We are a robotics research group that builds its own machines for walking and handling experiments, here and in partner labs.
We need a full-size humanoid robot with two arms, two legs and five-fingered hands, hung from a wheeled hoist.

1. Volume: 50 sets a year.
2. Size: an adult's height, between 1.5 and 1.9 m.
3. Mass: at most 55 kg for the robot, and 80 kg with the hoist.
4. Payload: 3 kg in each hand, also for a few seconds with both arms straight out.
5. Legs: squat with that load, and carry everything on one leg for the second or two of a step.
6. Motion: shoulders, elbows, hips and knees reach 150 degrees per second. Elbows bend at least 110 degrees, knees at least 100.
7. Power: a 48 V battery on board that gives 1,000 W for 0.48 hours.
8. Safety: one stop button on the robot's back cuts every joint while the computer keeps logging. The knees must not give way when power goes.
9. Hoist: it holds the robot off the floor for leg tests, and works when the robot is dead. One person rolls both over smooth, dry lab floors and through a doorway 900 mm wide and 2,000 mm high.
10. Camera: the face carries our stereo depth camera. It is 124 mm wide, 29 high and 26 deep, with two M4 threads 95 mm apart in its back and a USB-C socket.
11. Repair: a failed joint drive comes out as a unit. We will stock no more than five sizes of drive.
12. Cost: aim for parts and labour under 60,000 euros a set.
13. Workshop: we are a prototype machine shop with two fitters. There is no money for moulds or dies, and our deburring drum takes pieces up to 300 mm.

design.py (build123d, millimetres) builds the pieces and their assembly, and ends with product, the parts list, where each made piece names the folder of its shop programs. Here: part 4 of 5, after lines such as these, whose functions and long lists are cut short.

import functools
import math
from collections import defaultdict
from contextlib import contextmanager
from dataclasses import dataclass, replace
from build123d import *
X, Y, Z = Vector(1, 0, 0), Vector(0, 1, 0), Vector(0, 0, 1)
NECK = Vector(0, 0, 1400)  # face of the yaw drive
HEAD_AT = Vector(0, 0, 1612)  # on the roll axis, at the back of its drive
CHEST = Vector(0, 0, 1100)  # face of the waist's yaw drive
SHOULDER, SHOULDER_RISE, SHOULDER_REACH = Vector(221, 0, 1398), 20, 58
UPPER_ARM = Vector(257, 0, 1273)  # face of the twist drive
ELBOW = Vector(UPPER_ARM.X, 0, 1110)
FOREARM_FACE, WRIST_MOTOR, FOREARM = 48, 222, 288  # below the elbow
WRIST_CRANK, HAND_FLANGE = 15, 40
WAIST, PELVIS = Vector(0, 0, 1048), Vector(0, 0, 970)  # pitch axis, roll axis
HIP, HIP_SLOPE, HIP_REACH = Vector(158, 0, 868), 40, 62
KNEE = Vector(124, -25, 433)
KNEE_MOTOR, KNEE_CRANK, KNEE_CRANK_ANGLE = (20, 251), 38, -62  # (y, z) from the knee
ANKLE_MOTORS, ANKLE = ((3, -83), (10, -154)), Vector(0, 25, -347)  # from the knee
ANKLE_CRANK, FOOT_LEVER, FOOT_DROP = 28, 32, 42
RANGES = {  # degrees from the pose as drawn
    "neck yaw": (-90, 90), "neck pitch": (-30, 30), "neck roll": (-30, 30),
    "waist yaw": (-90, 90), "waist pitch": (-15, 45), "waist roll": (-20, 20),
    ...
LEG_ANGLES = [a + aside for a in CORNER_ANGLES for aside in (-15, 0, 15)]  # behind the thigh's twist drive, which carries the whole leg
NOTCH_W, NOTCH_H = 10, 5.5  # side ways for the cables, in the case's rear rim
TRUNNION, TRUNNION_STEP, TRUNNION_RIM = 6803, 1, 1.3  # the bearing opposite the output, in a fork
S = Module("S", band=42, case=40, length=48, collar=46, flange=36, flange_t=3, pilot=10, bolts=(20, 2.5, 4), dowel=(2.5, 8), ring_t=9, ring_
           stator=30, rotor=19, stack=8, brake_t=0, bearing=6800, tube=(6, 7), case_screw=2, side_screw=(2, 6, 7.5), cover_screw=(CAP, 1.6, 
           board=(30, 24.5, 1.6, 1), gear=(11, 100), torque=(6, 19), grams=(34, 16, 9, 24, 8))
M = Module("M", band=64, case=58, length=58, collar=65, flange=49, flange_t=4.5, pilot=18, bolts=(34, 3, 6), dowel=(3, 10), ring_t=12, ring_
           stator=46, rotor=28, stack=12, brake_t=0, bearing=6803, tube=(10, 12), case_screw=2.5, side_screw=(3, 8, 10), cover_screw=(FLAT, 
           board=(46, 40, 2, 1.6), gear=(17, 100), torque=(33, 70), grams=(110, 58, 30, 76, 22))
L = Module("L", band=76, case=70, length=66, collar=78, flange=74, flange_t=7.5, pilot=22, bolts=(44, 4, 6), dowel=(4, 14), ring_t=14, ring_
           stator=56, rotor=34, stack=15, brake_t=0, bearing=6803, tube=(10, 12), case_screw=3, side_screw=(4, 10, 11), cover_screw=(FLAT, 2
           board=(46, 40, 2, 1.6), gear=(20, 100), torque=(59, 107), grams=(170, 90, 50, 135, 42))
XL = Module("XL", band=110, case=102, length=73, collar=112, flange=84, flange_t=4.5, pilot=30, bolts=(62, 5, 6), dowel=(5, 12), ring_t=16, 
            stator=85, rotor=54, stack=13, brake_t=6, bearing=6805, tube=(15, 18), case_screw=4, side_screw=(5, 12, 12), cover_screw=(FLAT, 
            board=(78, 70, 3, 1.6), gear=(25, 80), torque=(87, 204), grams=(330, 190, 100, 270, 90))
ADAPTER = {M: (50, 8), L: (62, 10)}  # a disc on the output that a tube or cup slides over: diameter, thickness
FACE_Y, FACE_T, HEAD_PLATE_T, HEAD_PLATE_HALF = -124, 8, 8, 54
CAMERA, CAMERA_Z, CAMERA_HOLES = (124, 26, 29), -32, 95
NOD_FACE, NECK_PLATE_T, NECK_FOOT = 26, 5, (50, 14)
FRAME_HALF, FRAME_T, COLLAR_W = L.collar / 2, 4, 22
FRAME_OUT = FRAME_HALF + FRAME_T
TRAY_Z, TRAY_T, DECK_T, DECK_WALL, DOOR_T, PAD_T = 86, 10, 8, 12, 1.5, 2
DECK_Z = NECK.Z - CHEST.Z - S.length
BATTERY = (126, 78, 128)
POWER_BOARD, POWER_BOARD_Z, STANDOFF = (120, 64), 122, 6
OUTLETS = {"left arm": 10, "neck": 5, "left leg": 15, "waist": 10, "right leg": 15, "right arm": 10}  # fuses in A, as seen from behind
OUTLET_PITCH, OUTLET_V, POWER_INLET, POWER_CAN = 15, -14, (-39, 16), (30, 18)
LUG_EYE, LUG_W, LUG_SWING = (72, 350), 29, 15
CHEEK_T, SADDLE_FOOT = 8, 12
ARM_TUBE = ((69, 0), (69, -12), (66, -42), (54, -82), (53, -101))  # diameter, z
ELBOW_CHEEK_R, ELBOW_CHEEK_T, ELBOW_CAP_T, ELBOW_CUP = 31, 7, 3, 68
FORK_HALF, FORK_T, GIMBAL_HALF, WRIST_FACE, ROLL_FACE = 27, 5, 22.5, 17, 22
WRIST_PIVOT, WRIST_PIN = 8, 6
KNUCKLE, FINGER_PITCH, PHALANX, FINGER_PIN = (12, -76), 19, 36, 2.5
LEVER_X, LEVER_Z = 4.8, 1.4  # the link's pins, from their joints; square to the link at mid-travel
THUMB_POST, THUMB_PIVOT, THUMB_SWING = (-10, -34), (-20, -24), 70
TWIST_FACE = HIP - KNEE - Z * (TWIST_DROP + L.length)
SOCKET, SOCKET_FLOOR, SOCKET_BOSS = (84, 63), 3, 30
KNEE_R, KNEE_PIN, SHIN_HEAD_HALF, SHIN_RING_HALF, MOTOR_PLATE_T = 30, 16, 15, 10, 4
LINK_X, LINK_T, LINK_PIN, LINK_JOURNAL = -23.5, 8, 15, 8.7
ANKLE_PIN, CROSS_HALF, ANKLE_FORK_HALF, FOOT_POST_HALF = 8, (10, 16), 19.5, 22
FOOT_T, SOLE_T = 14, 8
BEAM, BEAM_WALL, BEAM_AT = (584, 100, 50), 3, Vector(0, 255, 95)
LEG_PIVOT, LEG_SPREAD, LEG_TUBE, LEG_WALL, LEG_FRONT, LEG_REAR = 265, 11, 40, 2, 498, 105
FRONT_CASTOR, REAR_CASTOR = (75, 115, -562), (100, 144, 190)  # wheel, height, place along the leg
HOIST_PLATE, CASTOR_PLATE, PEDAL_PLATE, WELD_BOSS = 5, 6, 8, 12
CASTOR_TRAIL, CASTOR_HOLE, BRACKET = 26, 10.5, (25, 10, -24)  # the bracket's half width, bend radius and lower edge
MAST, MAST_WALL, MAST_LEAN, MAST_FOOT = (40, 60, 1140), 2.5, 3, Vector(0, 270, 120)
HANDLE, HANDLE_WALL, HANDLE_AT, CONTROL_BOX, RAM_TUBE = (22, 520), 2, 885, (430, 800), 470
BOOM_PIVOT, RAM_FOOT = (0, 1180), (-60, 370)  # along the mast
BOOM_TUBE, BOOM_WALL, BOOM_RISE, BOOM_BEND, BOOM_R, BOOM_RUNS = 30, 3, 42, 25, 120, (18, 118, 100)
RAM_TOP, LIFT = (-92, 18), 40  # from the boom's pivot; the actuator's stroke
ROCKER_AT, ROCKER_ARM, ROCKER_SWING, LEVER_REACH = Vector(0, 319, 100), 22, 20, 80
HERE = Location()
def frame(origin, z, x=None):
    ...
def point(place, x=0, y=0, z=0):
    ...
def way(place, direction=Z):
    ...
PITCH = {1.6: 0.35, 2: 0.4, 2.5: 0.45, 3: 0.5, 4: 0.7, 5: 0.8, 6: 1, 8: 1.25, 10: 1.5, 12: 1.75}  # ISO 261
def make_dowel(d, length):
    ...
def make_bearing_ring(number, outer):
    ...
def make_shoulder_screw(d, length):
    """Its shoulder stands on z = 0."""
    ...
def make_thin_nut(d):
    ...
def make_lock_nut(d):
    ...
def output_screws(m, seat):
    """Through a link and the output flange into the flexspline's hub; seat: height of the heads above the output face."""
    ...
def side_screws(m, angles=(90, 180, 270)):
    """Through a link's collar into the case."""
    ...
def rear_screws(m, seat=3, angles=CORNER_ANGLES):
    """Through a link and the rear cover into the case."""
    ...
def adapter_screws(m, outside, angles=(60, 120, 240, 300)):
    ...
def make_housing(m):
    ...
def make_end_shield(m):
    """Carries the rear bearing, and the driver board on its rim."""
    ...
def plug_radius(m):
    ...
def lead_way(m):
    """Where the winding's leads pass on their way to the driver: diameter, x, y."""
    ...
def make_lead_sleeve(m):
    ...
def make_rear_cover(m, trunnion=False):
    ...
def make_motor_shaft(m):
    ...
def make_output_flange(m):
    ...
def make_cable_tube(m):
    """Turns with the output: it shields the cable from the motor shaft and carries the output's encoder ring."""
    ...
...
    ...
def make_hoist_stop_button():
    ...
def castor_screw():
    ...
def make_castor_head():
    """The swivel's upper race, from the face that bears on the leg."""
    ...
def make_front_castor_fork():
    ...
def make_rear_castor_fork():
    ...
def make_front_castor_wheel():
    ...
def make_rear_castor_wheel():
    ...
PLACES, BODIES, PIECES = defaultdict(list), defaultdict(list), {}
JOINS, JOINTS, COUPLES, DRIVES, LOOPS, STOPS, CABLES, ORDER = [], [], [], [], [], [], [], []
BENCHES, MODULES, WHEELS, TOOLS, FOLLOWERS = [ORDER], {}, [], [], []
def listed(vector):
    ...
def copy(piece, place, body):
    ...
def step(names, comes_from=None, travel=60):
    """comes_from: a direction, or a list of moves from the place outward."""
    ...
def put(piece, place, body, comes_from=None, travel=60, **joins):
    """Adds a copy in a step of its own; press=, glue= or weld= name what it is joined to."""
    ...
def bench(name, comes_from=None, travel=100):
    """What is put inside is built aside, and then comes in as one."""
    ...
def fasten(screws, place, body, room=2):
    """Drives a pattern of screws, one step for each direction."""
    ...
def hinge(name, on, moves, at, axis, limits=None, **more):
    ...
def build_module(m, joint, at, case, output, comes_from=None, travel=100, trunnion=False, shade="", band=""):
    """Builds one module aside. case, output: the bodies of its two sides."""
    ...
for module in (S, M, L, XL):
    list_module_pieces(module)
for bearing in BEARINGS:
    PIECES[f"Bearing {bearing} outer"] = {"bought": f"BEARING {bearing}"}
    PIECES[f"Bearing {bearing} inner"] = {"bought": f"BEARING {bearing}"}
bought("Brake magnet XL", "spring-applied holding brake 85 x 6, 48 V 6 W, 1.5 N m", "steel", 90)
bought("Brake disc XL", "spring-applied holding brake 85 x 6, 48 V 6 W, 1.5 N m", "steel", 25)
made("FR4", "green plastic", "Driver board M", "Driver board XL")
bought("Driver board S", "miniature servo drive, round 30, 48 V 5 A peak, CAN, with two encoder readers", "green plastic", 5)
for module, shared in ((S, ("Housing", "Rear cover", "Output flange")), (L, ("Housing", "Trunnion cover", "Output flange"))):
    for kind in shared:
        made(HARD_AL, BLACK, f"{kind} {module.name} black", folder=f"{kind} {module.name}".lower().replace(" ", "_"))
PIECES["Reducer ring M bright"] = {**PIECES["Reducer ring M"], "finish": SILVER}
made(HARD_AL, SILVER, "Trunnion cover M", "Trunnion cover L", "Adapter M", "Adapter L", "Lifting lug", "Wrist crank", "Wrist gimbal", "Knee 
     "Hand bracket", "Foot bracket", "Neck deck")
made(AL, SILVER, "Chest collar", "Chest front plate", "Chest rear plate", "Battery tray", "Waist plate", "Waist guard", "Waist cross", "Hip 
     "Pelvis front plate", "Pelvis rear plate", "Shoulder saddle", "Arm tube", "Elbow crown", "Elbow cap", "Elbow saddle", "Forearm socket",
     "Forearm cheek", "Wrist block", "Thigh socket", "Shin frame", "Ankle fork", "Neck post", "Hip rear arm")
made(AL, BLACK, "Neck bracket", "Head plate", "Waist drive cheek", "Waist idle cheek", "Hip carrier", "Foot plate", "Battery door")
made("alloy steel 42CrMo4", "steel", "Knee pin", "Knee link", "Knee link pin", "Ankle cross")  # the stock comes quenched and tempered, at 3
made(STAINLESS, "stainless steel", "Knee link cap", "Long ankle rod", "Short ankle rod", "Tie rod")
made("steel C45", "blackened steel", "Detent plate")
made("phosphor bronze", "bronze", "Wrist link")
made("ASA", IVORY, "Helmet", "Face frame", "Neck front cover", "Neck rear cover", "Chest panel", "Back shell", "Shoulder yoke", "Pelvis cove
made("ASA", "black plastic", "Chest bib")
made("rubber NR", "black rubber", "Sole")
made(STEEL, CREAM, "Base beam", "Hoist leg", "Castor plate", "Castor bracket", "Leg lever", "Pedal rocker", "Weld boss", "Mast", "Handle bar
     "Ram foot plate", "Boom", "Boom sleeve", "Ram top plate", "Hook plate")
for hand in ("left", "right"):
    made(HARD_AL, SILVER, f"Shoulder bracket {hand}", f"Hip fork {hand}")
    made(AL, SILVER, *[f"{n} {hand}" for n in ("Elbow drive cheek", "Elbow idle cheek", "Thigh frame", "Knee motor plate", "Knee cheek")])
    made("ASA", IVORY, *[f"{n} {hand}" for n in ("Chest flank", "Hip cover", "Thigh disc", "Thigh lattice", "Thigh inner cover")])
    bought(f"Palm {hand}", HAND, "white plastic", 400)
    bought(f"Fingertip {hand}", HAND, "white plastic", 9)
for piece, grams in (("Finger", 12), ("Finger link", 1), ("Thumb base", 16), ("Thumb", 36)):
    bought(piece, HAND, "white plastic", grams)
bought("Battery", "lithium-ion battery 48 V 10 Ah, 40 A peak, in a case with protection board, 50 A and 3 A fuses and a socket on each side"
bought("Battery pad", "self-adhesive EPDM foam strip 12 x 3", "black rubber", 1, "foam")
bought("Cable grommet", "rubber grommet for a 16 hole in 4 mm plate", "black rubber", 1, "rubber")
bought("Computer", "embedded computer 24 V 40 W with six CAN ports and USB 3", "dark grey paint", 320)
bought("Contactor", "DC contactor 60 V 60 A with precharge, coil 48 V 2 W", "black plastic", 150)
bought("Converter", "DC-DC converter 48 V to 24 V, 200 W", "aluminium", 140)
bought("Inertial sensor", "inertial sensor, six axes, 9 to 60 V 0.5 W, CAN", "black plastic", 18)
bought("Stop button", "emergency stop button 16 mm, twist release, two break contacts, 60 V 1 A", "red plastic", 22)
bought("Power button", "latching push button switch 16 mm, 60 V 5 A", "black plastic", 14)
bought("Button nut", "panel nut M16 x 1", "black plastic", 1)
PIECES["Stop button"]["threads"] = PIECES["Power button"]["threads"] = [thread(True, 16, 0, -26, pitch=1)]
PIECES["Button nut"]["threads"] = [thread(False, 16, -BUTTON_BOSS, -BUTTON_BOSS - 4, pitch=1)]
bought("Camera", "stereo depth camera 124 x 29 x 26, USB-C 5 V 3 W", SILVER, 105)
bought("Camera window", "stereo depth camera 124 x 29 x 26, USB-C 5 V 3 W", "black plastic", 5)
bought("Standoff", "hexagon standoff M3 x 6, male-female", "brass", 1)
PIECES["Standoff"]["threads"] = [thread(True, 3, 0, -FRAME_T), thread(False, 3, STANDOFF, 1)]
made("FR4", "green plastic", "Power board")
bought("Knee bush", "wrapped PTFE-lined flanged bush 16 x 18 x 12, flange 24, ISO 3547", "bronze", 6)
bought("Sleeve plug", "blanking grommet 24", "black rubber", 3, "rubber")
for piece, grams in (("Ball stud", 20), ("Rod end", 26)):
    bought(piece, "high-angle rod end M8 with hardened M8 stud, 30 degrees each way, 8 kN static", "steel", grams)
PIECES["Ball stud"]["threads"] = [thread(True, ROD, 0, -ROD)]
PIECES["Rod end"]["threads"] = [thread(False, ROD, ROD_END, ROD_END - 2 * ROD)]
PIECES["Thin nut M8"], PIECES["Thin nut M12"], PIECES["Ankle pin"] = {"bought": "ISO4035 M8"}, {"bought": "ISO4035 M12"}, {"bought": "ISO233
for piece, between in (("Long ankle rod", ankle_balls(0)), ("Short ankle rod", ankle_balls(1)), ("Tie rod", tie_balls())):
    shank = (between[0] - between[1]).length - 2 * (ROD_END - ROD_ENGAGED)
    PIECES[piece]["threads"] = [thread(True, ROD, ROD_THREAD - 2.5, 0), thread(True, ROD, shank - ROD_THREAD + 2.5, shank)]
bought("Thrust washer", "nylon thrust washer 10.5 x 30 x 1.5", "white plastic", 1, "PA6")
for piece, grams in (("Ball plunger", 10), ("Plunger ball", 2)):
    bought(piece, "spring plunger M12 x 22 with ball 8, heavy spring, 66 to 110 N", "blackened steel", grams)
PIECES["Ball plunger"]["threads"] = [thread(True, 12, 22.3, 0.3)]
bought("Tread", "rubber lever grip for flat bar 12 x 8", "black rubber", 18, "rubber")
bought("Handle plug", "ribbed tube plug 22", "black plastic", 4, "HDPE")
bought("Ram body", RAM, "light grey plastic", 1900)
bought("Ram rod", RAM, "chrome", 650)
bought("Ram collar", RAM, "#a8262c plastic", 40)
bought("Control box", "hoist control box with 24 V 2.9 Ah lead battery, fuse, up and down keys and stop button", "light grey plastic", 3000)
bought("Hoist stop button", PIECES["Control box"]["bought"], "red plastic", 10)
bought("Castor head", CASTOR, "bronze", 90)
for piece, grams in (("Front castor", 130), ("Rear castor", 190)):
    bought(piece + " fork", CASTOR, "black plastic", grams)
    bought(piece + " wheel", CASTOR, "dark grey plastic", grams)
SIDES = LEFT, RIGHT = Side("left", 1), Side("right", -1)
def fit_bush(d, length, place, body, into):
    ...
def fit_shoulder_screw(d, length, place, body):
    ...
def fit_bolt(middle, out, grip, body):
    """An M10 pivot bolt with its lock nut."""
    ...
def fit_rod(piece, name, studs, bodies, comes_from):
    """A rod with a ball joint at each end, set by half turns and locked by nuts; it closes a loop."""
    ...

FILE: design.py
def build_castor(size, end, place, leg):
    fork, wheel = f"{leg} {end} castor", f"{leg} {end} wheel"
    axle = place * frame((0, CASTOR_TRAIL, size[0] / 2 - size[1]), X)
    step([copy("Castor head", place, leg), copy(f"{end.title()} castor fork", place, fork), copy(f"{end.title()} castor wheel", axle, wheel)], -Z, 30)
    fasten(castor_screw(), place, leg)
    hinge(fork, leg, fork, point(place, z=-15), Z)
    hinge(wheel, fork, wheel, axle.position, X)
    WHEELS.append([wheel, BODIES[wheel][0]])


def weld_pair(piece, place, inside, body, onto):
    """Two plates, MIG-welded to the sides of a tube."""
    return [put(piece, Pos(x, 0, 0) * place * UPRIGHT, body, out, 20, weld=onto) for x, out in ((inside / 2, X), (-inside / 2 - HOIST_PLATE, -X))]


def build_hoist():
    beam = put("Base beam", Pos(BEAM_AT), "base")
    rocker_at = Pos(ROCKER_AT) * FACING_BACK
    posts = [rocker_at * Pos(x, 0, WELD_BOSS - ROCKER_GAP) for x in (0, -ROCKER_STOP)]  # the rocker's pivot and its stop
    for post in posts:
        put("Weld boss", post, "base", Y, 20, weld=beam)
    mast = put("Mast", MAST_AT, "base", Z, 20, weld=beam)
    for seat in CONTROL_BOX_SCREWS.seats:
        put("Weld boss", MAST_AT * seat * Pos(0, 0, -BOX_EAR), "base", way(MAST_AT, Y), 20, weld=mast)
    bar_at = MAST_AT * frame((0, 0, HANDLE_AT), X)
    bar = put("Handle bar", bar_at, "base", X, 300, weld=mast)
    weld_pair("Mast cheek", MAST_AT * Pos(0, *BOOM_PIVOT), MAST[0], "base", mast)
    weld_pair("Ram foot plate", MAST_AT * Pos(0, *RAM_FOOT), MAST[0], "base", mast)
    with bench("boom", Z, 80):
        boom = put("Boom", BOOM_AT, "boom")
        put("Boom sleeve", BOOM_AT * UPRIGHT, "boom", X, 45, weld=boom)
        weld_pair("Ram top plate", BOOM_AT, BOOM_TUBE, "boom", boom)
        weld_pair("Hook plate", BOOM_AT, BOOM_TUBE, "boom", boom)
    fit_bolt(BOOM_AT.position, X, MAST[0] + 2 * HOIST_PLATE, "base")
    for turn in (HERE, Rot(180, 0, 0)):
        put("Handle plug", bar_at * turn * Pos(0, 0, HANDLE[1] / 2), "base", way(bar_at * turn), 20, press=bar)

    catch = put("Detent plate", DETENT_PLATE_AT, "base", Y, 20)
    fasten(DETENT_SCREWS, DETENT_PLATE_AT, "base")
    put("Thrust washer", posts[0], "base", Y, 10)
    detent = rocker_at * DETENTS[0]
    with bench("pedal", Y, 30):
        rocker, ball = put("Pedal rocker", rocker_at, "pedal"), copy("Plunger ball", detent, "detent")
        step([copy("Ball plunger", detent, "pedal"), ball], Y, 30)
        put("Thin nut M12", detent * Pos(0, 0, ROCKER_GAP - DETENT_T - 6), "pedal", -Y, 20)
    for post in posts:
        fit_shoulder_screw(10, 10, post, "base")
    STOPS.extend({"joint": "pedal", "at": a, "between": [rocker, BODIES["base"][-1]]} for a in (-ROCKER_SWING, ROCKER_SWING))
    hinge("pedal", "base", "pedal", ROCKER_AT, Y, (-ROCKER_SWING, ROCKER_SWING), holds_by=[ball, catch])
    JOINTS.append({"name": "detent", "type": "slide", "on": "pedal", "moves": "detent", "at": listed(point(detent, z=2)), "axis": listed(Y), "range": [0, 2.1]})
    FOLLOWERS.append({"joint": "detent", "between": [ball, catch], "toward": -1})
    for side in SIDES:
        leg, at = side("outrigger"), side.shift(LEG_AT)
        tread = side.turn(rocker_at * ROCKER_TREAD)
        put("Tread", tread, "pedal", way(tread), 40, press=rocker)
        lever_at = LEG_AT * LEVER_AT if side is LEFT else reflected(LEG_AT * LEVER_AT) * Pos(0, 0, PEDAL_PLATE) * Rot(180, 0, 0)
        with bench(leg, side.v(X), 90):
            tube = put("Hoist leg", at, leg)
            put("Castor plate", at * Pos(0, 0, LEG_TUBE / 2), leg, Z, 20, weld=tube)
            put("Castor bracket", at, leg, way(at, Y), 20, weld=tube)
            lever = put("Leg lever", lever_at, leg, side.v(-way(LEG_AT, X)), 20, weld=tube)
            tread = lever_at * LEVER_TREAD
            put("Tread", tread, leg, way(tread), 40, press=lever)
            for out in (Z, -Z):
                put("Thrust washer", at * frame(out * LEG_TUBE / 2, out), leg, out, 10)
            for end, size in (("front", FRONT_CASTOR), ("rear", REAR_CASTOR)):
                build_castor(size, end, Pos(point(at, 0, size[2], size[1] - BEAM_AT.Z)) * (HALF_TURN if end == "front" else HERE), leg)
        fit_bolt(at.position, -Z, BEAM[2], "base")
        hinge(leg, "base", leg, at.position, Z)
        studs = rocker_at * ROCKER_STUDS[side is RIGHT], side.turn(LEG_AT * LEVER_AT * LEVER_STUD)
        fit_rod("Tie rod", side("tie rod"), studs, ("pedal", leg), Y)

    step([copy("Control box", MAST_AT, "base"), copy("Hoist stop button", MAST_AT * Pos(0, 66, CONTROL_BOX[1]), "base")], way(MAST_AT, Y), 30)
    fasten(CONTROL_BOX_SCREWS, MAST_AT, "base")
    foot, top = ram_line()
    up = (top - foot).normalized()
    ram = [copy("Ram body", frame(foot, up, X), "ram"), copy("Ram rod", frame(top, up, X), "ram rod")]
    step([*ram, copy("Ram collar", frame(top, up, X), "ram rod")], -Y, 45)
    fit_bolt(foot, X, MAST[0] + 2 * HOIST_PLATE, "base")
    fit_bolt(top, X, BOOM_TUBE + 2 * HOIST_PLATE, "boom")
    hinge("boom", "base", "boom", BOOM_AT.position, -X)
    hinge("ram", "base", "ram", foot, X)
    JOINTS.append({"name": "lift", "type": "slide", "on": "ram", "moves": "ram rod", "at": listed(foot + up * RAM_TUBE), "axis": listed(up), "range": [0, LIFT]})
    LOOPS.append({"between": ["ram rod", "boom"], "at": listed(top), "axis": [1, 0, 0]})
    DRIVES.append({"joint": "lift", "by": ram, "rated": 6000, "peak": 6000, "speed": 8, "brake": True})


def fit_pads(y, out, onto):
    for x in (-54, 54):
        put("Battery pad", Pos(CHEST) * frame((x, y, TRAY_Z + BATTERY[2] / 2), out, X), "chest", out, 10, glue=onto)


def build_chest():
    at = Pos(CHEST)
    with bench("chest", -Y, 60):
        plate = put("Chest rear plate", at, "chest")
        for hole in BUSHINGS:
            put("Cable grommet", at * hole, "chest", Y, 15)
        fit_pads(FRAME_HALF, -Y, plate)
        put("Computer", at, "chest", Y)
        fasten(COMPUTER_SCREWS, at, "chest")
        put("Contactor", at, "chest", -Y)
        put("Converter", at, "chest", -Y)
        fasten(SIDE_UNIT_SCREWS, at, "chest")
        drives = [("waist yaw", at * WAIST_YAW_AT, "waist")]
        drives += [(side("shoulder pitch"), side.turn(at * SHOULDER_IN_CHEST * SHOULDER_PITCH_AT), side("shoulder")) for side in SIDES]
        for joint, place, output in drives:
            with bench(joint + " in its collar", -Y, 90):
                build_module(L, joint, place, "chest", output)
                put("Chest collar", place, "chest", -way(place))
                fasten(side_screws(L, (0, 90, 180, 270)), place, "chest")
        with bench("neck deck", -Y, 90):
            build_module(S, "neck yaw", at * NECK_YAW_AT, "chest", "neck")
            put("Neck deck", at, "chest", -Z, 20)
            fasten(rear_screws(S), at * NECK_YAW_AT, "chest")
        put("Battery tray", at, "chest", -Y, 90)
        put("Chest front plate", at, "chest", -Y, 20)
        for turn in (HALF_TURN, HERE):
            for screws in (COLLAR_SCREWS, TRAY_SCREWS, DECK_SCREWS):
                fasten(screws, at * turn, "chest")
        lug = put("Lifting lug", at, "chest", Y)
        fasten(LUG_SCREWS, at, "chest")
        step([copy("Standoff", at * seat * Pos(0, 0, -STANDOFF - 1.6), "chest") for seat in POWER_SCREWS.seats], Y, 12)
        put("Power board", at * POWER_BOARD_AT, "chest", Y, 40)
        fasten(POWER_SCREWS, at, "chest")
        put("Neck post", Pos(NECK), "neck", Z, 20)
        fasten(output_screws(S, NECK_FOOT[1]), Pos(NECK), "neck")
        for piece, turn, moves in (("Neck rear cover", HALF_TURN, [Y * 20, Z * 200]), ("Neck front cover", HERE, [Y * -60])):
            put(piece, Pos(NECK), "neck", moves)
            fasten(NECK_COVER_SCREWS, Pos(NECK) * turn, "neck")
        put("Shoulder yoke", at, "chest", Z, 240)
        fasten(YOKE_SCREWS, at, "chest")
        fasten(YOKE_SCREWS, at * HALF_TURN, "chest")
    fit_bolt(HOOK, X, BOOM_TUBE + 2 * HOIST_PLATE, "boom")
    hinge("hook", "boom", "chest", HOOK, X, (-LUG_SWING, 0))  # its weight keeps the lug's heel on the boom's end, so the robot leans back as the boom rises
    STOPS.extend({"joint": "hook", "at": a, "between": [lug, "Boom-1"]} for a in (-LUG_SWING, 0))


def build_waist():
    at, low = Pos(WAIST), Pos(PELVIS)
    put("Waist plate", at, "waist", -Z, 20)
    fasten(output_screws(L, 4), Pos(CHEST) * WAIST_YAW_AT, "waist")
    with bench("waist cross", -Z, 90):
        put("Waist cross", at, "waist cross")
        build_module(L, "waist pitch", at * WAIST_PITCH_AT, "waist cross", "waist", -X, trunnion=True, shade=" black")
        fasten(side_screws(L), at * WAIST_PITCH_AT, "waist cross")
        build_module(L, "waist roll", low * WAIST_ROLL_AT, "waist cross", "pelvis", -Y, trunnion=True, shade=" black")
        fasten(side_screws(L, (135, 180, 225)), low * WAIST_ROLL_AT, "waist cross")
        put("Waist drive cheek", at, "waist", -X, 30)
        fasten(output_screws(L, 4), at * WAIST_PITCH_AT, "waist")
        fit_idle_cheek("Waist idle cheek", at, "waist pitch")
    fasten(WAIST_CHEEK_SCREWS, at, "waist")
    fasten(WAIST_IDLE_SCREWS, at, "waist")
    for turn in (HERE, HALF_TURN):
        put("Waist guard", at * turn, "waist", way(turn, X), 30)
        fasten(GUARD_SCREWS, at * turn, "waist")
    with bench("pelvis", -Y, 110):
        put("Pelvis front plate", low, "pelvis")
        for side in SIDES:
            hip = low * HIP_IN_PELVIS
            with bench(side("hip seat"), Y, 100):
                build_module(XL, side("hip pitch"), side.turn(hip * HIP_PITCH_AT), "pelvis", side("hip fork"))
                put("Hip seat", side.turn(hip), "pelvis", side.v(-way(hip, X)), 20)
                side.fasten(rear_screws(XL, 5), hip * HIP_PITCH_AT, "pelvis")
            side.fasten(HIP_SEAT_SCREWS, hip, "pelvis")
    fasten(output_screws(L, 11), low * WAIST_ROLL_AT, "pelvis")
    fit_idle_cheek("Pelvis rear plate", low * HALF_TURN, "waist roll")
    for side in SIDES:
        side.fasten(behind(HIP_SEAT_SCREWS), low * HIP_IN_PELVIS, "pelvis")
    put("Inertial sensor", low, "pelvis", Y, 20)
    fasten(IMU_SCREWS, low, "pelvis")
    hinge("waist yaw", "chest", "waist", CHEST, Z, RANGES["waist yaw"])
    hinge("waist pitch", "waist", "waist cross", WAIST, -X, RANGES["waist pitch"])
    hinge("waist roll", "waist cross", "pelvis", PELVIS, Y, RANGES["waist roll"])


def fit_idle_cheek(piece, place, joint):
    """The cheek that slides over the bearing on a module's trunnion."""
    _, at, _, output = MODULES[joint]
    put(piece, place, output, -way(at), 20)

def build_hip(side):
    at, tilted = Pos(HIP), Pos(HIP) * HIP_TILT
    fork, carrier, thigh, knee = side("hip fork"), side("hip carrier"), side("thigh"), Pos(KNEE)
    put(f"Hip fork {side.name}", side.shift(tilted), fork, side.v(way(tilted, X)), 20)
    side.fasten(output_screws(XL, 6), tilted * HIP_PITCH_AT, fork)
    with bench(side("leg"), Y, 90):
        put("Hip carrier", side.shift(at), carrier)
        build_module(L, side("thigh twist"), side.turn(at * THIGH_TWIST_AT), carrier, thigh, -Z, 30)
        side.fasten(rear_screws(L, 8, LEG_ANGLES), at * THIGH_TWIST_AT, carrier)
        build_module(L, side("hip roll"), side.turn(at * ROLL_AT), carrier, fork, -Y, trunnion=True)
        side.fasten(side_screws(L), at * ROLL_AT, carrier)
        put("Hip cap", side.shift(at), carrier, Z, 80)
        side.fasten(HIP_CAP_SCREWS, at, carrier)
        put("Thigh socket", side.shift(Pos(KNEE + TWIST_FACE)), thigh, -Z, 70)
        put(f"Thigh frame {side.name}", side.shift(knee), thigh, -Z, 20)
        side.fasten(output_screws(L, SOCKET_FLOOR + THIGH_ROOF), at * THIGH_TWIST_AT, thigh)
        build_knee(side)
    fit_idle_cheek("Hip rear arm", tilted if side is LEFT else reflected(tilted) * Rot(180, 0, 0), side("hip roll"))
    side.fasten(HIP_ARM_SCREWS, tilted, fork)
    side.hinge("hip pitch", "pelvis", fork, point(tilted * HIP_PITCH_AT), -way(tilted, X))
    side.hinge("hip roll", fork, carrier, HIP, -Y)
    side.hinge("thigh twist", carrier, thigh, KNEE + TWIST_FACE, Z)


def build_knee(side):
    at, inward, motor = Pos(KNEE), side.v(-X), Pos(KNEE) * KNEE_MOTOR_AT
    thigh, shin, crank, link = side("thigh"), side("shin"), side("knee crank"), side("knee link")
    put(f"Knee motor plate {side.name}", side.shift(at), thigh, -inward, 30)
    side.fasten(MOTOR_PLATE_SCREWS, at, thigh)
    build_module(XL, side("knee"), side.turn(motor), thigh, crank, inward)
    side.fasten(knee_motor_screws(), at, thigh)
    put("Knee crank", side.turn(motor), crank, inward, 30)
    side.fasten(output_screws(XL, 2), motor, crank)
    eyes = [side.turn(at * frame((-SHIN_HEAD_HALF, y + LEVER[0], z + LEVER[1]), -X, (0, *KNEE_MOTOR))) for y, z in ((0, 0), KNEE_MOTOR)]
    with bench(shin, -Z, 90):
        frame_copy = put("Shin frame", side.shift(at), shin)
        for out in (X, -X):
            put("Knee bush", side.shift(at) * frame(out * SHIN_HEAD_HALF, out), shin, out, 20, press=frame_copy)
        put("Knee link pin", eyes[0], shin, -inward, 45, press=frame_copy)
        build_ankle(side)
    with bench(link, inward, 30):
        bar = put("Knee link", eyes[0] * Pos(0, 0, 0.5), link)
        for eye in eyes:
            fit_bush(LINK_PIN, LINK_T, eye * Pos(0, 0, 0.5), link, bar)
    for eye, body in zip(eyes, (shin, crank)):
        put("Knee link cap", eye * Pos(0, 0, LINK_JOURNAL), body, inward, 10)
        fasten(LINK_CAP_SCREW, eye * Pos(0, 0, LINK_JOURNAL), body)
    put(f"Knee cheek {side.name}", side.shift(at), thigh, inward, 30)
    side.fasten(KNEE_CHEEK_SCREWS, at, thigh)
    put("Knee pin", side.turn(at * KNEE_PIN_AT), thigh, inward, 65)
    side.fasten(KNEE_PIN_SCREWS, at * KNEE_PIN_AT, thigh)
    for cover, screws, out in (("lattice", LATTICE_SCREWS, -inward), ("disc", DISC_SCREWS, -inward), ("inner cover", INNER_COVER_SCREWS, inward)):
        put(f"Thigh {cover} {side.name}", side.shift(at), thigh, out)
        side.fasten(screws, at, thigh)
    side.hinge("knee", thigh, crank, motor.position, X)  # crank, link and lever form a parallelogram, so the shin turns as the crank does
    side.hinge("knee pivot", thigh, shin, KNEE, X)
    hinge(link, crank, link, point(eyes[1], z=3), X)
    LOOPS.append({"between": [link, shin], "at": listed(point(eyes[0], z=3)), "axis": [1, 0, 0]})


def build_ankle(side):
    knee, at = Pos(KNEE), side.shift(Pos(KNEE + ANKLE))
    shin, cross, foot = side("shin"), side("ankle cross"), side("foot")
    cranks = side("upper ankle crank"), side("lower ankle crank")
    for crank, motor in zip(cranks, ANKLE_MOTOR_AT):
        place = side.turn(knee * motor)
        build_module(M, crank, place, shin, crank, way(place), 60, band=" bright")
        fasten(ANKLE_MOTOR_SCREWS, place, shin)
        fasten(ANKLE_WEB_SCREWS, place, shin)
        put("Ankle crank", place, crank, way(place), 15)
        fasten(output_screws(M, 4.5), place, crank)
        hinge(crank, shin, crank, place.position, X, RANGES["ankle crank"])
    fork = put("Ankle fork", at, shin, -Z, 20)
    fasten(ANKLE_FORK_SCREWS, at, shin)
    block = put("Ankle cross", at, cross, -Z, 30)
    for pin in PITCH_PINS:
        fit_bush(ANKLE_PIN, ANKLE_BUSH, at * pin * Pos(0, 0, 0.5), shin, fork)
    put("Ankle pin", at * frame(X * -20, X), cross, X, 50, press=block)
    bracket = put("Foot bracket", at, foot, -Z, 40)
    for pin, seat in zip(ROLL_PINS, ROLL_SEATS):
        fit_bush(ANKLE_PIN, ANKLE_BUSH, at * pin * Pos(0, 0, 0.5), foot, bracket)
        fit_shoulder_screw(ANKLE_PIN, ROLL_PIN, at * seat, cross)
    plate = put("Foot plate", at, foot, -Z, 10)
    fasten(FOOT_SCREWS, at, foot)
    put("Sole", at * Pos(0, 0, -FOOT_DROP - FOOT_T - SOLE_T), foot, -Z, 10, glue=plate)
    side.hinge("ankle pitch", shin, cross, KNEE + ANKLE, -X)
    side.hinge("ankle roll", cross, foot, KNEE + ANKLE, Y)
    for k, piece in enumerate(("Long ankle rod", "Short ankle rod")):
        studs = side.turn(knee * ANKLE_MOTOR_AT[k] * CRANK_STUD), side.turn(Pos(KNEE + ANKLE) * FOOT_STUDS[k])
        fit_rod(piece, side(piece.lower()), studs, (cranks[k], foot), way(studs[0]))


def build_arm(side):
    at, tilted, upper, elbow = Pos(SHOULDER), Pos(SHOULDER) * SHOULDER_TILT, Pos(UPPER_ARM), Pos(ELBOW)
    shoulder, saddle, arm, twist = side("shoulder"), side("shoulder saddle"), side("upper arm"), side.turn(Pos(SHOULDER) * ARM_TWIST_AT)
    put(f"Shoulder bracket {side.name}", side.shift(tilted), shoulder, side.v(way(tilted, X)), 20)
    side.fasten(output_screws(L, 11), tilted * SHOULDER_PITCH_AT, shoulder)
    with bench(side("arm"), Y, 100):
        put("Shoulder saddle", side.turn(at), saddle)
        build_module(L, side("arm twist"), twist, saddle, arm, -Z, 30)
        fasten(rear_screws(L, SADDLE_FOOT), twist, saddle)
        build_module(L, side("shoulder roll"), side.turn(at * ROLL_AT), saddle, shoulder, -Y)
        side.fasten(side_screws(L, (135, 180, 225)), at * ROLL_AT, saddle)
        put("Adapter L", twist, arm, -Z, 20)
        fasten(output_screws(L, ADAPTER[L][1] / 2 - 0.5), twist, arm)
        put("Arm tube", side.shift(upper), arm, -Z, 20)
        fasten(adapter_screws(L, ARM_TUBE[0][0]), twist, arm)
        put("Elbow crown", side.shift(elbow), arm, -Z, 25)
        side.fasten(CROWN_SCREWS, elbow, arm)
        build_elbow(side)
        build_forearm(side)
    side.fasten(output_screws(L, 4), at * ROLL_AT, shoulder)
    side.hinge("shoulder pitch", "chest", shoulder, point(tilted * SHOULDER_PITCH_AT), -way(tilted, X))
    side.hinge("shoulder roll", shoulder, saddle, point(at * ROLL_AT), -Y)
    side.hinge("arm twist", saddle, arm, UPPER_ARM, Z)


def build_elbow(side):
    at, arm, elbow, inward = Pos(ELBOW), side("upper arm"), side("elbow"), side.v(-X)
    twist = side.shift(at) * FOREARM_TWIST_AT
    with bench(elbow, -Z, 40):
        build_module(M, side("forearm twist"), twist, side("forearm"), elbow)
        put("Adapter M", twist, elbow, Z, 20)
        fasten(output_screws(M, ADAPTER[M][1] / 2 - 0.5), twist, elbow)
        put("Elbow saddle", side.turn(at), elbow, Z, 30)
        fasten(adapter_screws(M, ELBOW_CUP), twist, elbow)
        build_module(M, elbow, side.turn(at * ELBOW_AT), elbow, arm, inward, trunnion=True)
        side.fasten(side_screws(M), at * ELBOW_AT, elbow)
    put(f"Elbow drive cheek {side.name}", side.shift(at), arm, inward, 20)
    side.fasten(output_screws(M, 4), at * ELBOW_AT, arm)
    side.fasten(ELBOW_CHEEK_SCREWS, at, arm)
    fit_idle_cheek(f"Elbow idle cheek {side.name}", side.shift(at), elbow)
    side.fasten(ELBOW_IDLE_SCREWS, at, arm)
    for turn in (HERE, HALF_TURN):
        cap = side.shift(at) * turn * ELBOW_CAP_AT
        put("Elbow cap", cap, arm, way(cap), 10)
        fasten(ELBOW_CAP_SCREWS, cap, arm)
    side.hinge("elbow", arm, elbow, ELBOW, -X)
    side.hinge("forearm twist", elbow, side("forearm"), point(at * FOREARM_TWIST_AT), Z)


def build_forearm(side):
    """Both forearms are alike; only the hands differ."""
    at = side.shift(Pos(ELBOW))
    centre, motor = at * Pos(0, 0, -FOREARM), at * WRIST_MOTOR_AT
    forearm, crank, link, gimbal, hand = side("forearm"), side("wrist crank"), side("wrist link"), side("wrist"), side("hand")
    put("Forearm socket", at, forearm, -Z, 20)
    fasten(rear_screws(M, 5), at * FOREARM_TWIST_AT, forearm)
    with bench(side("wrist fork"), -Z, 30):
        put("Wrist block", at, forearm)
        build_module(S, side("wrist pitch"), motor, forearm, crank, X, 70)
        fasten(side_screws(S, (0, 180)), motor, forearm)
        put("Wrist crank", motor, crank, X, 20)
        fasten(output_screws(S, 3), motor, crank)
        for turn in (HALF_TURN, HERE):
            with bench(side("inner cheek" if turn is HALF_TURN else "outer cheek"), way(turn, X), 20):
                fit_bush(WRIST_PIVOT, FORK_T, centre * turn * frame((FORK_HALF, 0, 0), X), forearm, put("Forearm cheek", at * turn, forearm))
            fasten(FORK_BLOCK_SCREWS, at * turn, forearm)
            if turn is HALF_TURN:
                with bench(gimbal, X, 70):
                    put("Wrist gimbal", centre, gimbal)
                    build_module(S, side("wrist roll"), centre * WRIST_ROLL_AT, gimbal, hand, -Y, 60)
                    fasten(side_screws(S, (0, 180)), centre * WRIST_ROLL_AT, gimbal)
                put("Wrist link", centre * frame((GIMBAL_HALF + 0.25, WRIST_CRANK, 0), X, Z), link, X, 15)
    fasten(FORK_TOP_SCREWS, at, forearm)
    fasten(FORK_TOP_SCREWS, at * HALF_TURN, forearm)
    for turn in (HERE, HALF_TURN):
        put("Forearm sleeve", at * turn, forearm, way(turn, X), 50)
        fasten(SLEEVE_SCREWS, at * turn, forearm)
        if turn is HERE:
            put("Sleeve plug", at * frame((0, -40.6, -135), -Y), forearm, -X, 30)
    with bench(hand, -Y, 60):
        build_hand(side, Pos(ELBOW - Z * (FOREARM + HAND_FLANGE)))
        put("Hand bracket", centre, hand, Z, 20)
        fasten(HAND_SCREWS, centre, hand)
    fasten(output_screws(S, 3), centre * WRIST_ROLL_AT, hand)
    hinge(side("wrist pitch"), forearm, crank, motor.position, X, RANGES["wrist pitch"])  # a parallelogram again
    hinge(side("wrist pivot"), forearm, gimbal, centre.position, X)
    hinge(link, crank, link, point(at, GIMBAL_HALF + 2, WRIST_CRANK, -WRIST_MOTOR), X)
    LOOPS.append({"between": [link, gimbal], "at": listed(point(centre, GIMBAL_HALF + 2, WRIST_CRANK)), "axis": [1, 0, 0]})
    hinge(side("wrist roll"), gimbal, hand, point(centre * WRIST_ROLL_AT), Y * side.sign, RANGES["wrist roll"])


def build_hand(side, at):
    hand, palm = side("hand"), copy(f"Palm {side.name}", side.shift(at), side("hand"))
    parts = [palm]
    for name in FINGERS:
        root, finger, tip, link = at * knuckle_at(name), side(name), side(name + " tip"), side(name + " link")
        parts += [copy("Finger", side.turn(root), finger), copy(f"Fingertip {side.name}", side.shift(root * Pos(0, 0, -PHALANX)), tip),
                  copy("Finger link", side.turn(root * Pos(0, 2, 0)), link)]
        hinge(finger, hand, finger, side.v(root.position), Y * side.sign, RANGES["finger"])
        hinge(tip, finger, tip, side.v(point(root, z=-PHALANX)), Y)
        hinge(link, hand, link, side.v(point(root, LEVER_X, 2, -LEVER_Z)), Y)
        LOOPS.append({"between": [link, tip], "at": listed(side.v(point(root, -LEVER_X, 2, LEVER_Z - PHALANX))), "axis": [0, 1, 0]})
        DRIVES.append({"joint": finger, "by": [palm, parts[-3]], "rated": 0.7, "peak": 0.9, "speed": 260})
    post = at * Pos(*THUMB_POST, 0)
    swung = 0 if side is LEFT else 55
    place = side.shift(post * Rot(0, 0, -swung))
    base, thumb = copy("Thumb base", place, side("thumb base")), copy("Thumb", place, side("thumb"))
    hinge(side("thumb swing"), hand, side("thumb base"), point(place, z=THUMB_PIVOT[1]), -Z * side.sign, (-swung, THUMB_SWING - swung))
    hinge(side("thumb"), side("thumb base"), side("thumb"), point(place, 0, *THUMB_PIVOT), way(place, X), RANGES["thumb"])
    DRIVES.append({"joint": side("thumb swing"), "by": [palm, base], "rated": 0.6, "peak": 0.8, "speed": 107})
    DRIVES.append({"joint": side("thumb"), "by": [base, thumb], "rated": 1.2, "peak": 1.5, "speed": 70})
    TOOLS.append({"on": palm, "at": listed(side.v(point(at, -25, 0, -70))), "payload_kg": 3})
    step([*parts, base, thumb])


def build_head():
    at, head = Pos(NECK), Pos(HEAD_AT)
    build_module(S, "neck pitch", at * NOD_AT, "neck", "neck bracket", X, 40, shade=" black")
    fasten(rear_screws(S, NECK_PLATE_T), at * NOD_AT, "neck")
    put("Neck bracket", at, "neck bracket", X, 60)
    fasten(output_screws(S, 3), at * NOD_AT, "neck bracket")
    build_module(S, "neck roll", head * TILT_AT, "neck bracket", "head", -Y, 60, shade=" black")
    fasten(rear_screws(S, NECK_PLATE_T), head * TILT_AT, "neck bracket")
    put("Head plate", head, "head", -Y, 20)
    fasten(output_screws(S, 5), head * TILT_AT, "head")
    put("Helmet", head, "head", Z, 200)
    fasten(HELMET_SCREWS, head, "head")
    with bench("face", -Y, 110):
        put("Face frame", head, "head")
        step([copy("Camera", head, "head"), copy("Camera window", head, "head")], -Y, 20)
        fasten(CAMERA_SCREWS, head, "head")
    fasten(FACE_SCREWS, head, "head")
    hinge("neck yaw", "chest", "neck", NECK, Z, RANGES["neck yaw"])
    hinge("neck pitch", "neck", "neck bracket", point(at * NOD_AT), X, RANGES["neck pitch"])
    hinge("neck roll", "neck bracket", "head", point(head * TILT_AT), Y, RANGES["neck roll"])


def close_shells():
    at, hip = Pos(CHEST), Pos(PELVIS) * HIP_IN_PELVIS
    for side in SIDES:
        put(f"Chest flank {side.name}", at, "chest", -Y, 60)
        for turn in (HERE, HALF_TURN):
            put(f"Hip cover {side.name}", turn * side.shift(hip), "pelvis", way(turn, -Y), 70)
            fasten(HIP_COVER_SCREWS if side is LEFT else across(HIP_COVER_SCREWS), turn * side.shift(hip), "pelvis", room=60)
    fasten(FLANK_SCREWS, at, "chest")
    put("Battery", at, "chest", -Y, 110)
    with bench("battery door", -Y, 20):
        fit_pads(-FRAME_OUT, Y, put("Battery door", at, "chest"))
    fasten(DOOR_SCREWS, at, "chest")
    for piece, screws, place, body in (("Chest panel", PANEL_SCREWS, at, "chest"), ("Chest bib", BIB_SCREWS, at, "chest"), ("Pelvis cover", BUCKLE_SCREWS, Pos(PELVIS), "pelvis")):
        put(piece, place, body, -Y, 30)
        fasten(screws, place, body)
    with bench("back", [Y * 88, X * 420]):
        put("Back shell", at, "chest")
        for piece, place in zip(("Stop button", "Power button"), BUTTONS):
            put(piece, at * place, "chest", Y, 40)
            put("Button nut", at * place, "chest", -Y, 30)
    fasten(BACK_SCREWS, at, "chest")


def give_room(side):
    """As drawn the hands hang beside the thighs, so the arms are spread before these joints use their whole range; a leg swings in as the other swings out."""
    crowded = [side(name) for name in ("arm twist", "forearm twist", "wrist roll", *FINGERS, "thumb", "hip pitch", "hip roll", "thigh twist")]
    for joint in JOINTS:
        if joint["name"] in crowded:
            joint["after"] = {side("shoulder roll"): 60}
        if joint["name"] == side("hip roll"):
            joint["after"] |= {side.other("shoulder roll"): 60, side.other("hip roll"): 10}


build_hoist()
build_chest()
build_waist()
for limb in SIDES:
    build_hip(limb)
for limb in SIDES:
    build_arm(limb)
build_head()
close_shells()
for limb in SIDES:
    give_room(limb)


# ---------------------------------------------------------------- cables

def end(body, origin, at, direction):
    return [(body, origin + Vector(at), direction)]


def via(body, origin, *points, side=LEFT):
    return [(body, side.v(origin + Vector(p)), None) for p in points]


def into(anchor):
    return [(body, at, -direction) for body, at, direction in reversed(anchor)]


def plug(joint, which, aside=0):
    """Out of one of a driver's two plugs, through the rear cover."""
    m, at, case, _ = MODULES[joint]
    return [(case, point(at, aside, which * plug_radius(m), m.z_board - m.board[3] - 0.5), -way(at))]


def notch(joint, which):
    """Out of one of a driver's two plugs, through the side of the case."""
    m, at, case, _ = MODULES[joint]
    inside, outside = (m.z_board - m.board[3] + m.z_cover + 0.8) / 2, m.z_cover + (TRUNNION_RIM + NOTCH_H) / 2
    return [(case, point(at, 0, which * r, z), way(at, Y * which)) for r, z in ((plug_radius(m) + 3, inside), (m.case / 2 - 3, outside))]


def hollow(joint, x=0, y=0):
    """Through a module's cable tube, from its back to its output; here the cable takes up the joint's turn by twisting."""
    m, at, case, output = MODULES[joint]
    return [(case, point(at, x, y, m.z_tube), way(at)), (output, point(at, x, y, -1), way(at))]


def outlet(chain):
    u = (list(OUTLETS).index(chain) - (len(OUTLETS) - 1) / 2) * OUTLET_PITCH
    return on_power_board(u, OUTLET_V)


def on_power_board(u, v):
    return end("chest", CHEST, point(POWER_BOARD_AT, u, v, 2), Y)


def directed(stations):
    """A station without a direction takes that of the arc through it and its neighbours."""
    for k, (body, at, direction) in enumerate(stations):
        if direction is None:
            a, b = at - stations[k - 1][1], stations[k + 1][1] - at
            direction = (a / a.dot(a) + b / b.dot(b)).normalized()
        yield [body, listed(at), listed(direction)]


def cable(d, *stretches, finish="grey rubber"):
    CABLES.append({"d": d, "finish": finish, "through": list(directed([station for stretch in stretches for station in stretch]))})


def wire_motors():
    for m, at, case, _ in MODULES.values():
        d, x, y = lead_way(m)
        stations = [(case, point(at, x, y, z), -way(at)) for z in (m.z_stator - m.stack, m.z_board)]
        if m is not S:  # through the board, and from behind to the pads; the three phases and the brake's pair are drawn as one
            _, u, v = lead_holes(m)[1]
            back = m.z_board - m.board[3]
            stations += [(case, point(at, (x - u) / 2, (y + v) / 2, back - 2), None), (case, point(at, -u, v, back), way(at))]
        cable(d - 0.6, stations, finish="red rubber")


def wire_trunk():
    cable(6, end("chest", CHEST, (63, 12, 200), X), via("chest", CHEST, (71, 12, 199), (82.5, 12, 193), (85.5, 12, 189.5)), end("chest", CHEST, (89, 12, 178), -Z))
    cable(6, end("chest", CHEST, (82, 12, 122), -Z), via("chest", CHEST, (83, 25, 96), (81, 43, 87), (63, 75, 97), (47, 77, 121)), into(on_power_board(*POWER_INLET)))
    cable(3, end("chest", CHEST, (-63, 12, 196), -X), via("chest", CHEST, (-76, 22, 196), (-70, 44, 200), (-59, 60, 213), (-60, 63.5, 220.5)),
          end("chest", CHEST, point(POWER_BUTTON_AT, z=-22) - X * 8, X))
    cable(3, end("chest", CHEST, (-63, 4, 196), -X), end("chest", CHEST, (-83, 4, 178), -Z))
    cable(3, end("chest", CHEST, (-74, 22, 178), Z), via("chest", CHEST, (-74, 28, 191), (-73.5, 39, 197), (-73, 41, 197.5)), end("chest", CHEST, (-52, 62, 200), X))
    cable(3, end("chest", CHEST, (74, 22, 178), Z), via("chest", CHEST, (72, 43, 202), (59, 59, 215), (59.5, 65, 226), (59, 68, 240.5)),
          end("chest", CHEST, point(STOP_BUTTON_AT, z=-22) + X * 8, -X))
    cable(3, end("chest", CHEST, point(POWER_BUTTON_AT, z=-20) + X * 8, X), end("chest", CHEST, point(STOP_BUTTON_AT, z=-20) - X * 8, X))
    cable(3, end("chest", CHEST, point(POWER_BUTTON_AT, z=-22) - Z * 8, -Z), via("chest", CHEST, (-62, 66, 218), (-76, 55, 206), (-78.5, 38, 198.5)),
          end("chest", CHEST, (-82, 22, 178), -Z))
    cable(4, end("chest", CHEST, (-52, 62, 174), -X), via("chest", CHEST, (-69, 68, 162), (-63, 75, 146), (-49, 74, 139)), into(on_power_board(*POWER_CAN)))
    cable(3, outlet("waist"), via("chest", CHEST, (-33, 70, 77), (-52, 43, 62), (-38, 12, 75), (-27, 5, 75)), into(plug("waist yaw", 1)))
    cable(3, plug("waist yaw", -1, 7), via("chest", CHEST, (14.5, -7.5, 74.5), (3, -3.5, 78.5), (-3, -0.5, 69), (-3, -0.5, 68.5)), hollow("waist yaw", 3, 0),
          via("waist", WAIST, (4.5, 40, 37), (5, 42, 36.5)), via("waist cross", WAIST, (17, 58, 20)), into(notch("waist pitch", -1)))
    cable(3, notch("waist pitch", 1), via("waist cross", WAIST, (55, -42, -32), (59, -14, -45)), into(notch("waist roll", -1)))
    cable(3, notch("waist roll", 1), via("waist cross", PELVIS, (-55, 37, 33)), via("pelvis", PELVIS, (-31, 51, 45), (-14, 57, 34)),
          end("pelvis", PELVIS, (0, PELVIS_OUT + 7, -17), -Z))
    cable(2.4, outlet("neck"), via("chest", CHEST, (22, 81, 147), (34, 85, 188), (42, 73, 218), (44, 50, 232), (39, 35, 234), (5, 10, 243)), into(plug("neck yaw", 1)))
    cable(2.4, plug("neck yaw", -1, 4), via("chest", CHEST, (6.5, -9.5, 243.5), (4, -13, 221), (-11, 4, 221), (-9, 7.5, 231)),
          end("chest", CHEST, (0, -1.3, DECK_Z - 2), Z), hollow("neck yaw", 0, -1.3), end("neck", NECK, (0, -1.3, NECK_FOOT[1] + 2), Z),
          via("neck", NECK, (-2, 0, 55), (-3, -11, 94), (-3, -42, 117), (-8, -55, 126)), into(notch("neck pitch", 1)))
    cable(2.4, notch("neck pitch", -1), via("neck", NECK, (-16, 21, 163), (-14, 26, 178)), via("neck bracket", NECK, (-12, 22, 193)), into(plug("neck roll", 1)))
    cable(2.2, end("chest", CHEST, (-44, 58, 219), Z), via("chest", CHEST, (-42, 43, 235), (-40, 38, 235), (-12, 16, 228)), end("chest", CHEST, (0, 1.3, DECK_Z - 2), Z),
          hollow("neck yaw", 0, 1.3), end("neck", NECK, (0, 1.3, NECK_FOOT[1] + 2), Z), via("neck", NECK, (1, 1, 24), (6, -10, 67), (6, -24, 110)),
          via("head", NECK, (3, -74, 141)), end("head", HEAD_AT, (0, FACE_Y, CAMERA_Z), -Y))
    cable(6, end("base", MAST_FOOT, point(MAST_AT, 0, 72, CONTROL_BOX[0]) - MAST_FOOT, -Z), via("base", MAST_FOOT, (-25, 67, 380), (-50, 33, 376)),
          via("ram", MAST_FOOT, (-63, -9, 402)), end("ram", ram_line()[0], (-24, 0, 64), X))


def wire_limbs(side):
    k, elbow = side.sign, side.v(ELBOW)
    cable(4, outlet(side("arm")), via("chest", CHEST, (76, 76, 147), (97, 48, 186), (97, 32, 202), side=side), into(plug(side("shoulder pitch"), k)))
    cable(4, plug(side("shoulder pitch"), -k, -8), via("chest", CHEST, (90, 11, 273), (74.5, 5, 276), (74.5, -13, 252.5), (106.5, -1.5, 254.5), side=side),
          hollow(side("shoulder pitch"), 1.5, 2 * k), via(side("shoulder"), SHOULDER, (-37, 28, -10), (-48, 52, -12), (-38, 78, -13), side=side),
          via(side("shoulder saddle"), SHOULDER, (-12, 70, -4), side=side), into(plug(side("shoulder roll"), -k)))
    cable(4, plug(side("shoulder roll"), k), via(side("shoulder saddle"), SHOULDER, (22, 41, -8), (32, 41, -22), (37, 19, -44), side=side),
          into(plug(side("arm twist"), -k)))
    cable(3, plug(side("arm twist"), k, 7), via(side("shoulder saddle"), SHOULDER, (40.5, -13, -57), (37, -5, -55.5), (35, 1, -61), side=side),
          hollow(side("arm twist"), -1, -2.5 * k), via(side("upper arm"), ELBOW, (0, -11, 94), (0, 7, 52), (-2, 22, 46), (10, 65, 28), side=side),
          into(notch(side("elbow"), -k)))
    cable(3, notch(side("elbow"), k), via(side("elbow"), ELBOW, (26, -41, -12), (28, -28, -30), (27, -23, -31), (15, -5, -32), side=side),
          into(hollow(side("forearm twist"), 0, -3)), via(side("forearm"), ELBOW, (0, -2, -104), (-0.5, 4, -109.5), (-0.5, 12.5, -108), side=side),
          into(plug(side("forearm twist"), 1)))
    cable(4, outlet(side("leg")), via("chest", CHEST, (48, 46, 56.5), (47.5, 35, 57.5), (37, 17, 75.5), (3, 0.5, 68.5), side=side), hollow("waist yaw", -1.5, -2.2 * k),
          end("waist", CHEST, (2.1 * k, 1.5, -1.5), -Z), via("waist", WAIST, (6, 14, 39), (4, 27, 42), (-1, 63, 42.5), (23, 79, 6), side=side),
          via("pelvis", WAIST, (56, 36, -44), side=side), into(plug(side("hip pitch"), -k)))
    cable(4, notch(side("hip pitch"), k), via("pelvis", HIP, (-135, -1, 37.5), (-131, -2, 20.5), (-90, 0, -2), (-91, 0, -29), side=side),
          via(side("hip carrier"), HIP, (-104, -1, -55), (-95.5, 8, -73.5), (-72, 21, -64.5), (-61, 29, -19), side=side), into(notch(side("hip roll"), -k)))
    cable(3.4, notch(side("hip roll"), k), via(side("hip carrier"), HIP, (40.5, 56.5, -34), (5, 49, -41), (-1, 24, -45.5), (7, 8, -43), (13.5, -3, -45), side=side),
          into(plug(side("thigh twist"), k, -8)))
    cable(3.4, plug(side("thigh twist"), -k, -8), via(side("hip carrier"), HIP, (-13, -6, -46), (-5.5, -2.5, -44.5), (-0.5, 0, -48.5), side=side),
          hollow(side("thigh twist"), 0.8, 1.6 * k), via(side("thigh"), KNEE, (45, 36.5, 306.5), (57, 47, 308), (67.5, 53.5, 306.5), (74, 56.5, 287.5), side=side),
          into(plug(side("knee"), k)))
    cable(3, plug(side("knee"), -k), via(side("thigh"), KNEE, (70, 2, 242), (72, 9, 245.5), (70.5, 13, 247.5), side=side), hollow(side("knee")),
          via(side("thigh"), KNEE, (-28, 3, 233), (-23, -9, 212), (-12, -9, 174), (-15, 6, 128), (-27, 16, 91), (-34, 30, 62), side=side),
          via(side("shin"), KNEE, (-30, 29, -14), side=side), into(notch(side("upper ankle crank"), -k)))
    cable(3, notch(side("upper ankle crank"), k), via(side("shin"), KNEE, (-25.5, 9, -119.5), (-25, 15, -122), (-13, 33, -119), (12, 31, -110), side=side),
          into(notch(side("lower ankle crank"), k)))
    cable(2.4, plug(side("forearm twist"), -1), via(side("forearm"), elbow, (-17, -1, -150), (-44, 2, -172), (-50, 2, -190)), into(plug(side("wrist pitch"), -1)))
    cable(2.4, plug(side("wrist pitch"), 1), via(side("forearm"), elbow, (-38, 5, -235), (-32, 39, -259)), via(side("wrist"), elbow, (-21, 41, -271)),
          into(plug(side("wrist roll"), 1)))
    cable(4, plug(side("wrist roll"), -1), via(side("wrist"), elbow, (9.5, 27, -289), (5, 51, -310)), via(side("hand"), elbow, (1, 47, -327)),
          end(side("hand"), elbow, (0, 29, -FOREARM - HAND_FLANGE - 8), -Y))


wire_motors()
wire_trunk()
for limb in SIDES:
    wire_limbs(limb)


# ---------------------------------------------------------------- at work

def pose(*sides, **angles):
    return {side(joint.replace("_", " ")): angle for side in sides for joint, angle in angles.items()}


def stride(side, share):
    """One leg swings forward, and the other side's arm with it."""
    leg = pose(side, hip_pitch=56 * share, hip_roll=-10 * share, thigh_twist=-26 * share, knee=70 * share, upper_ankle_crank=-26 * share, lower_ankle_crank=-16 * share)
    return leg | pose(side.other, shoulder_pitch=30 * share, arm_twist=12 * share, elbow=15 + 35 * share)


def grip(angle):
    return pose(*SIDES, **dict.fromkeys(FINGERS, angle))


def programme(*moves):
    """Each drive holds its place until it is told otherwise."""
    held = dict.fromkeys(["hook", *(drive["joint"] for drive in DRIVES)], 0)
    return [{"move": (held := held | move), "seconds": seconds} for seconds, move in moves]


SHOW = programme(
    (0.8, {"lift": 6} | pose(*SIDES, shoulder_roll=14, elbow=15)),
    (0.8, stride(LEFT, 1)),
    (0.8, stride(LEFT, 0) | stride(RIGHT, 1)),
    (1, stride(RIGHT, 0) | pose(*SIDES, shoulder_pitch=45, arm_twist=24, elbow=60, wrist_pitch=15) | grip(-35) | {"waist pitch": 6, "neck pitch": 20}),
    (0.6, pose(*SIDES, shoulder_roll=4, arm_twist=10, wrist_roll=12, thumb=-15) | grip(15)),
    (1.2, pose(*SIDES, shoulder_pitch=60, arm_twist=12, elbow=80, forearm_twist=15) | {"waist yaw": 15, "waist roll": 4, "neck yaw": 35, "neck pitch": 0, "neck roll": 8}),
    (0.8, pose(*SIDES, shoulder_roll=20, arm_twist=30, wrist_roll=-15, thumb=0) | grip(-35)))


def outward(joints, body):
    """The joints in the order of the tree that grows from this body."""
    return [j for joint in joints if joint["on"] == body for j in (joint, *outward(joints, joint["moves"]))]

def copies(name, piece):
    """Every copy of a piece; its tapped holes go into the list of pieces."""
    for h in getattr(piece, "holes", []):
        if h.tap:
            PIECES[name].setdefault("threads", []).append({"male": False, "d": h.tap, "pitch": PITCH[h.tap], "from": listed(h.at), "to": listed(h.at + h.along * h.tap_depth)})
    shape = Part(piece.solids())
    return [place * shape for place in PLACES[name]]


if __name__ == "__main__":
    assembly = Compound(children=[
        *copies("Base beam", make_base_beam()),  # Base beam
        *copies("Weld boss", make_weld_boss()),  # Weld boss
        *copies("Mast", make_mast()),  # Mast
        *copies("Handle bar", make_handle_bar()),  # Handle bar
        *copies("Mast cheek", make_mast_cheek()),  # Mast cheek
        *copies("Ram foot plate", make_ram_foot_plate()),  # Ram foot plate
        *copies("Boom", make_boom()),  # Boom
        *copies("Boom sleeve", make_boom_sleeve()),  # Boom sleeve
        *copies("Ram top plate", make_ram_top_plate()),  # Ram top plate
        *copies("Hook plate", make_hook_plate()),  # Hook plate
        *copies("Lock nut M10", make_lock_nut(10)),  # Lock nut M10
        *copies("Handle plug", make_handle_plug()),  # Handle plug
        *copies("Detent plate", make_detent_plate()),  # Detent plate
        *copies("Thrust washer", make_thrust_washer()),  # Thrust washer
        *copies("Pedal rocker", make_pedal_rocker()),  # Pedal rocker
        *copies("Plunger ball", make_plunger_ball()),  # Plunger ball
        *copies("Ball plunger", make_ball_plunger()),  # Ball plunger
        *copies("Thin nut M12", make_thin_nut(12)),  # Thin nut M12
        *copies("Shoulder screw 10x10", make_shoulder_screw(10, 10)),  # Shoulder screw 10x10
        *copies("Tread", make_tread()),  # Tread
        *copies("Hoist leg", make_hoist_leg()),  # Hoist leg
        *copies("Castor plate", make_castor_plate()),  # Castor plate
        *copies("Castor bracket", make_castor_bracket()),  # Castor bracket
        *copies("Leg lever", make_leg_lever()),  # Leg lever
        *copies("Castor head", make_castor_head()),  # Castor head
        *copies("Front castor fork", make_front_castor_fork()),  # Front castor fork
        *copies("Front castor wheel", make_front_castor_wheel()),  # Front castor wheel
        *copies("Rear castor fork", make_rear_castor_fork()),  # Rear castor fork
        *copies("Rear castor wheel", make_rear_castor_wheel()),  # Rear castor wheel
        *copies("Tie rod", make_tie_rod()),  # Tie rod
        *copies("Thin nut M8", make_thin_nut(8)),  # Thin nut M8
        *copies("Rod end", make_rod_end()),  # Rod end
        *copies("Ball stud", make_ball_stud()),  # Ball stud
        *copies("Control box", make_control_box()),  # Control box
        *copies("Hoist stop button", make_hoist_stop_button()),  # Hoist stop button
        *copies("Ram body", make_ram_body()),  # Ram body
        *copies("Ram rod", make_ram_rod()),  # Ram rod
        *copies("Ram collar", make_ram_collar()),  # Ram collar
        *copies("Chest rear plate", make_chest_rear_plate()),  # Chest rear plate
        *copies("Cable grommet", make_cable_grommet()),  # Cable grommet
        *copies("Battery pad", make_battery_pad()),  # Battery pad
        *copies("Computer", make_computer()),  # Computer
        *copies("Contactor", make_contactor()),  # Contactor
        *copies("Converter", make_converter()),  # Converter
        *copies("Housing L", make_housing(L)),  # Housing L
        *copies("Bearing 6803 outer", make_bearing_ring(6803, outer=True)),  # Bearing 6803 outer
        *copies("Bearing 6803 inner", make_bearing_ring(6803, outer=False)),  # Bearing 6803 inner
        *copies("Stator L", make_stator(L)),  # Stator L
        *copies("Motor shaft L", make_motor_shaft(L)),  # Motor shaft L
        *copies("Rotor L", make_rotor(L)),  # Rotor L
        *copies("End shield L", make_end_shield(L)),  # End shield L
        *copies("Lead sleeve L", make_lead_sleeve(L)),  # Lead sleeve L
        *copies("Motor encoder ring L", make_motor_encoder_ring(L)),  # Motor encoder ring L
        *copies("Shaft seal L", make_shaft_seal(L)),  # Shaft seal L
        *copies("Wave generator L", make_wave_generator(L)),  # Wave generator L
        *copies("Flexspline L", make_flexspline(L)),  # Flexspline L
        *copies("Reducer ring L", make_reducer_ring(L)),  # Reducer ring L
        *copies("Output flange L", make_output_flange(L)),  # Output flange L
        *copies("Dowel L", make_dowel(*L.dowel)),  # Dowel L
        *copies("Cable tube L", make_cable_tube(L)),  # Cable tube L
        *copies("Output encoder ring L", make_output_encoder_ring(L)),  # Output encoder ring L
        *copies("Driver board M", make_driver_board(M)),  # Driver board M
        *copies("Rear cover L", make_rear_cover(L)),  # Rear cover L
        *copies("Cable liner L", make_cable_liner(L)),  # Cable liner L
        *copies("Chest collar", make_chest_collar()),  # Chest collar
        *copies("Housing S", make_housing(S)),  # Housing S
        *copies("Bearing 6800 outer", make_bearing_ring(6800, outer=True)),  # Bearing 6800 outer
        *copies("Bearing 6800 inner", make_bearing_ring(6800, outer=False)),  # Bearing 6800 inner
        *copies("Stator S", make_stator(S)),  # Stator S
        *copies("Motor shaft S", make_motor_shaft(S)),  # Motor shaft S
        *copies("Rotor S", make_rotor(S)),  # Rotor S
        *copies("End shield S", make_end_shield(S)),  # End shield S
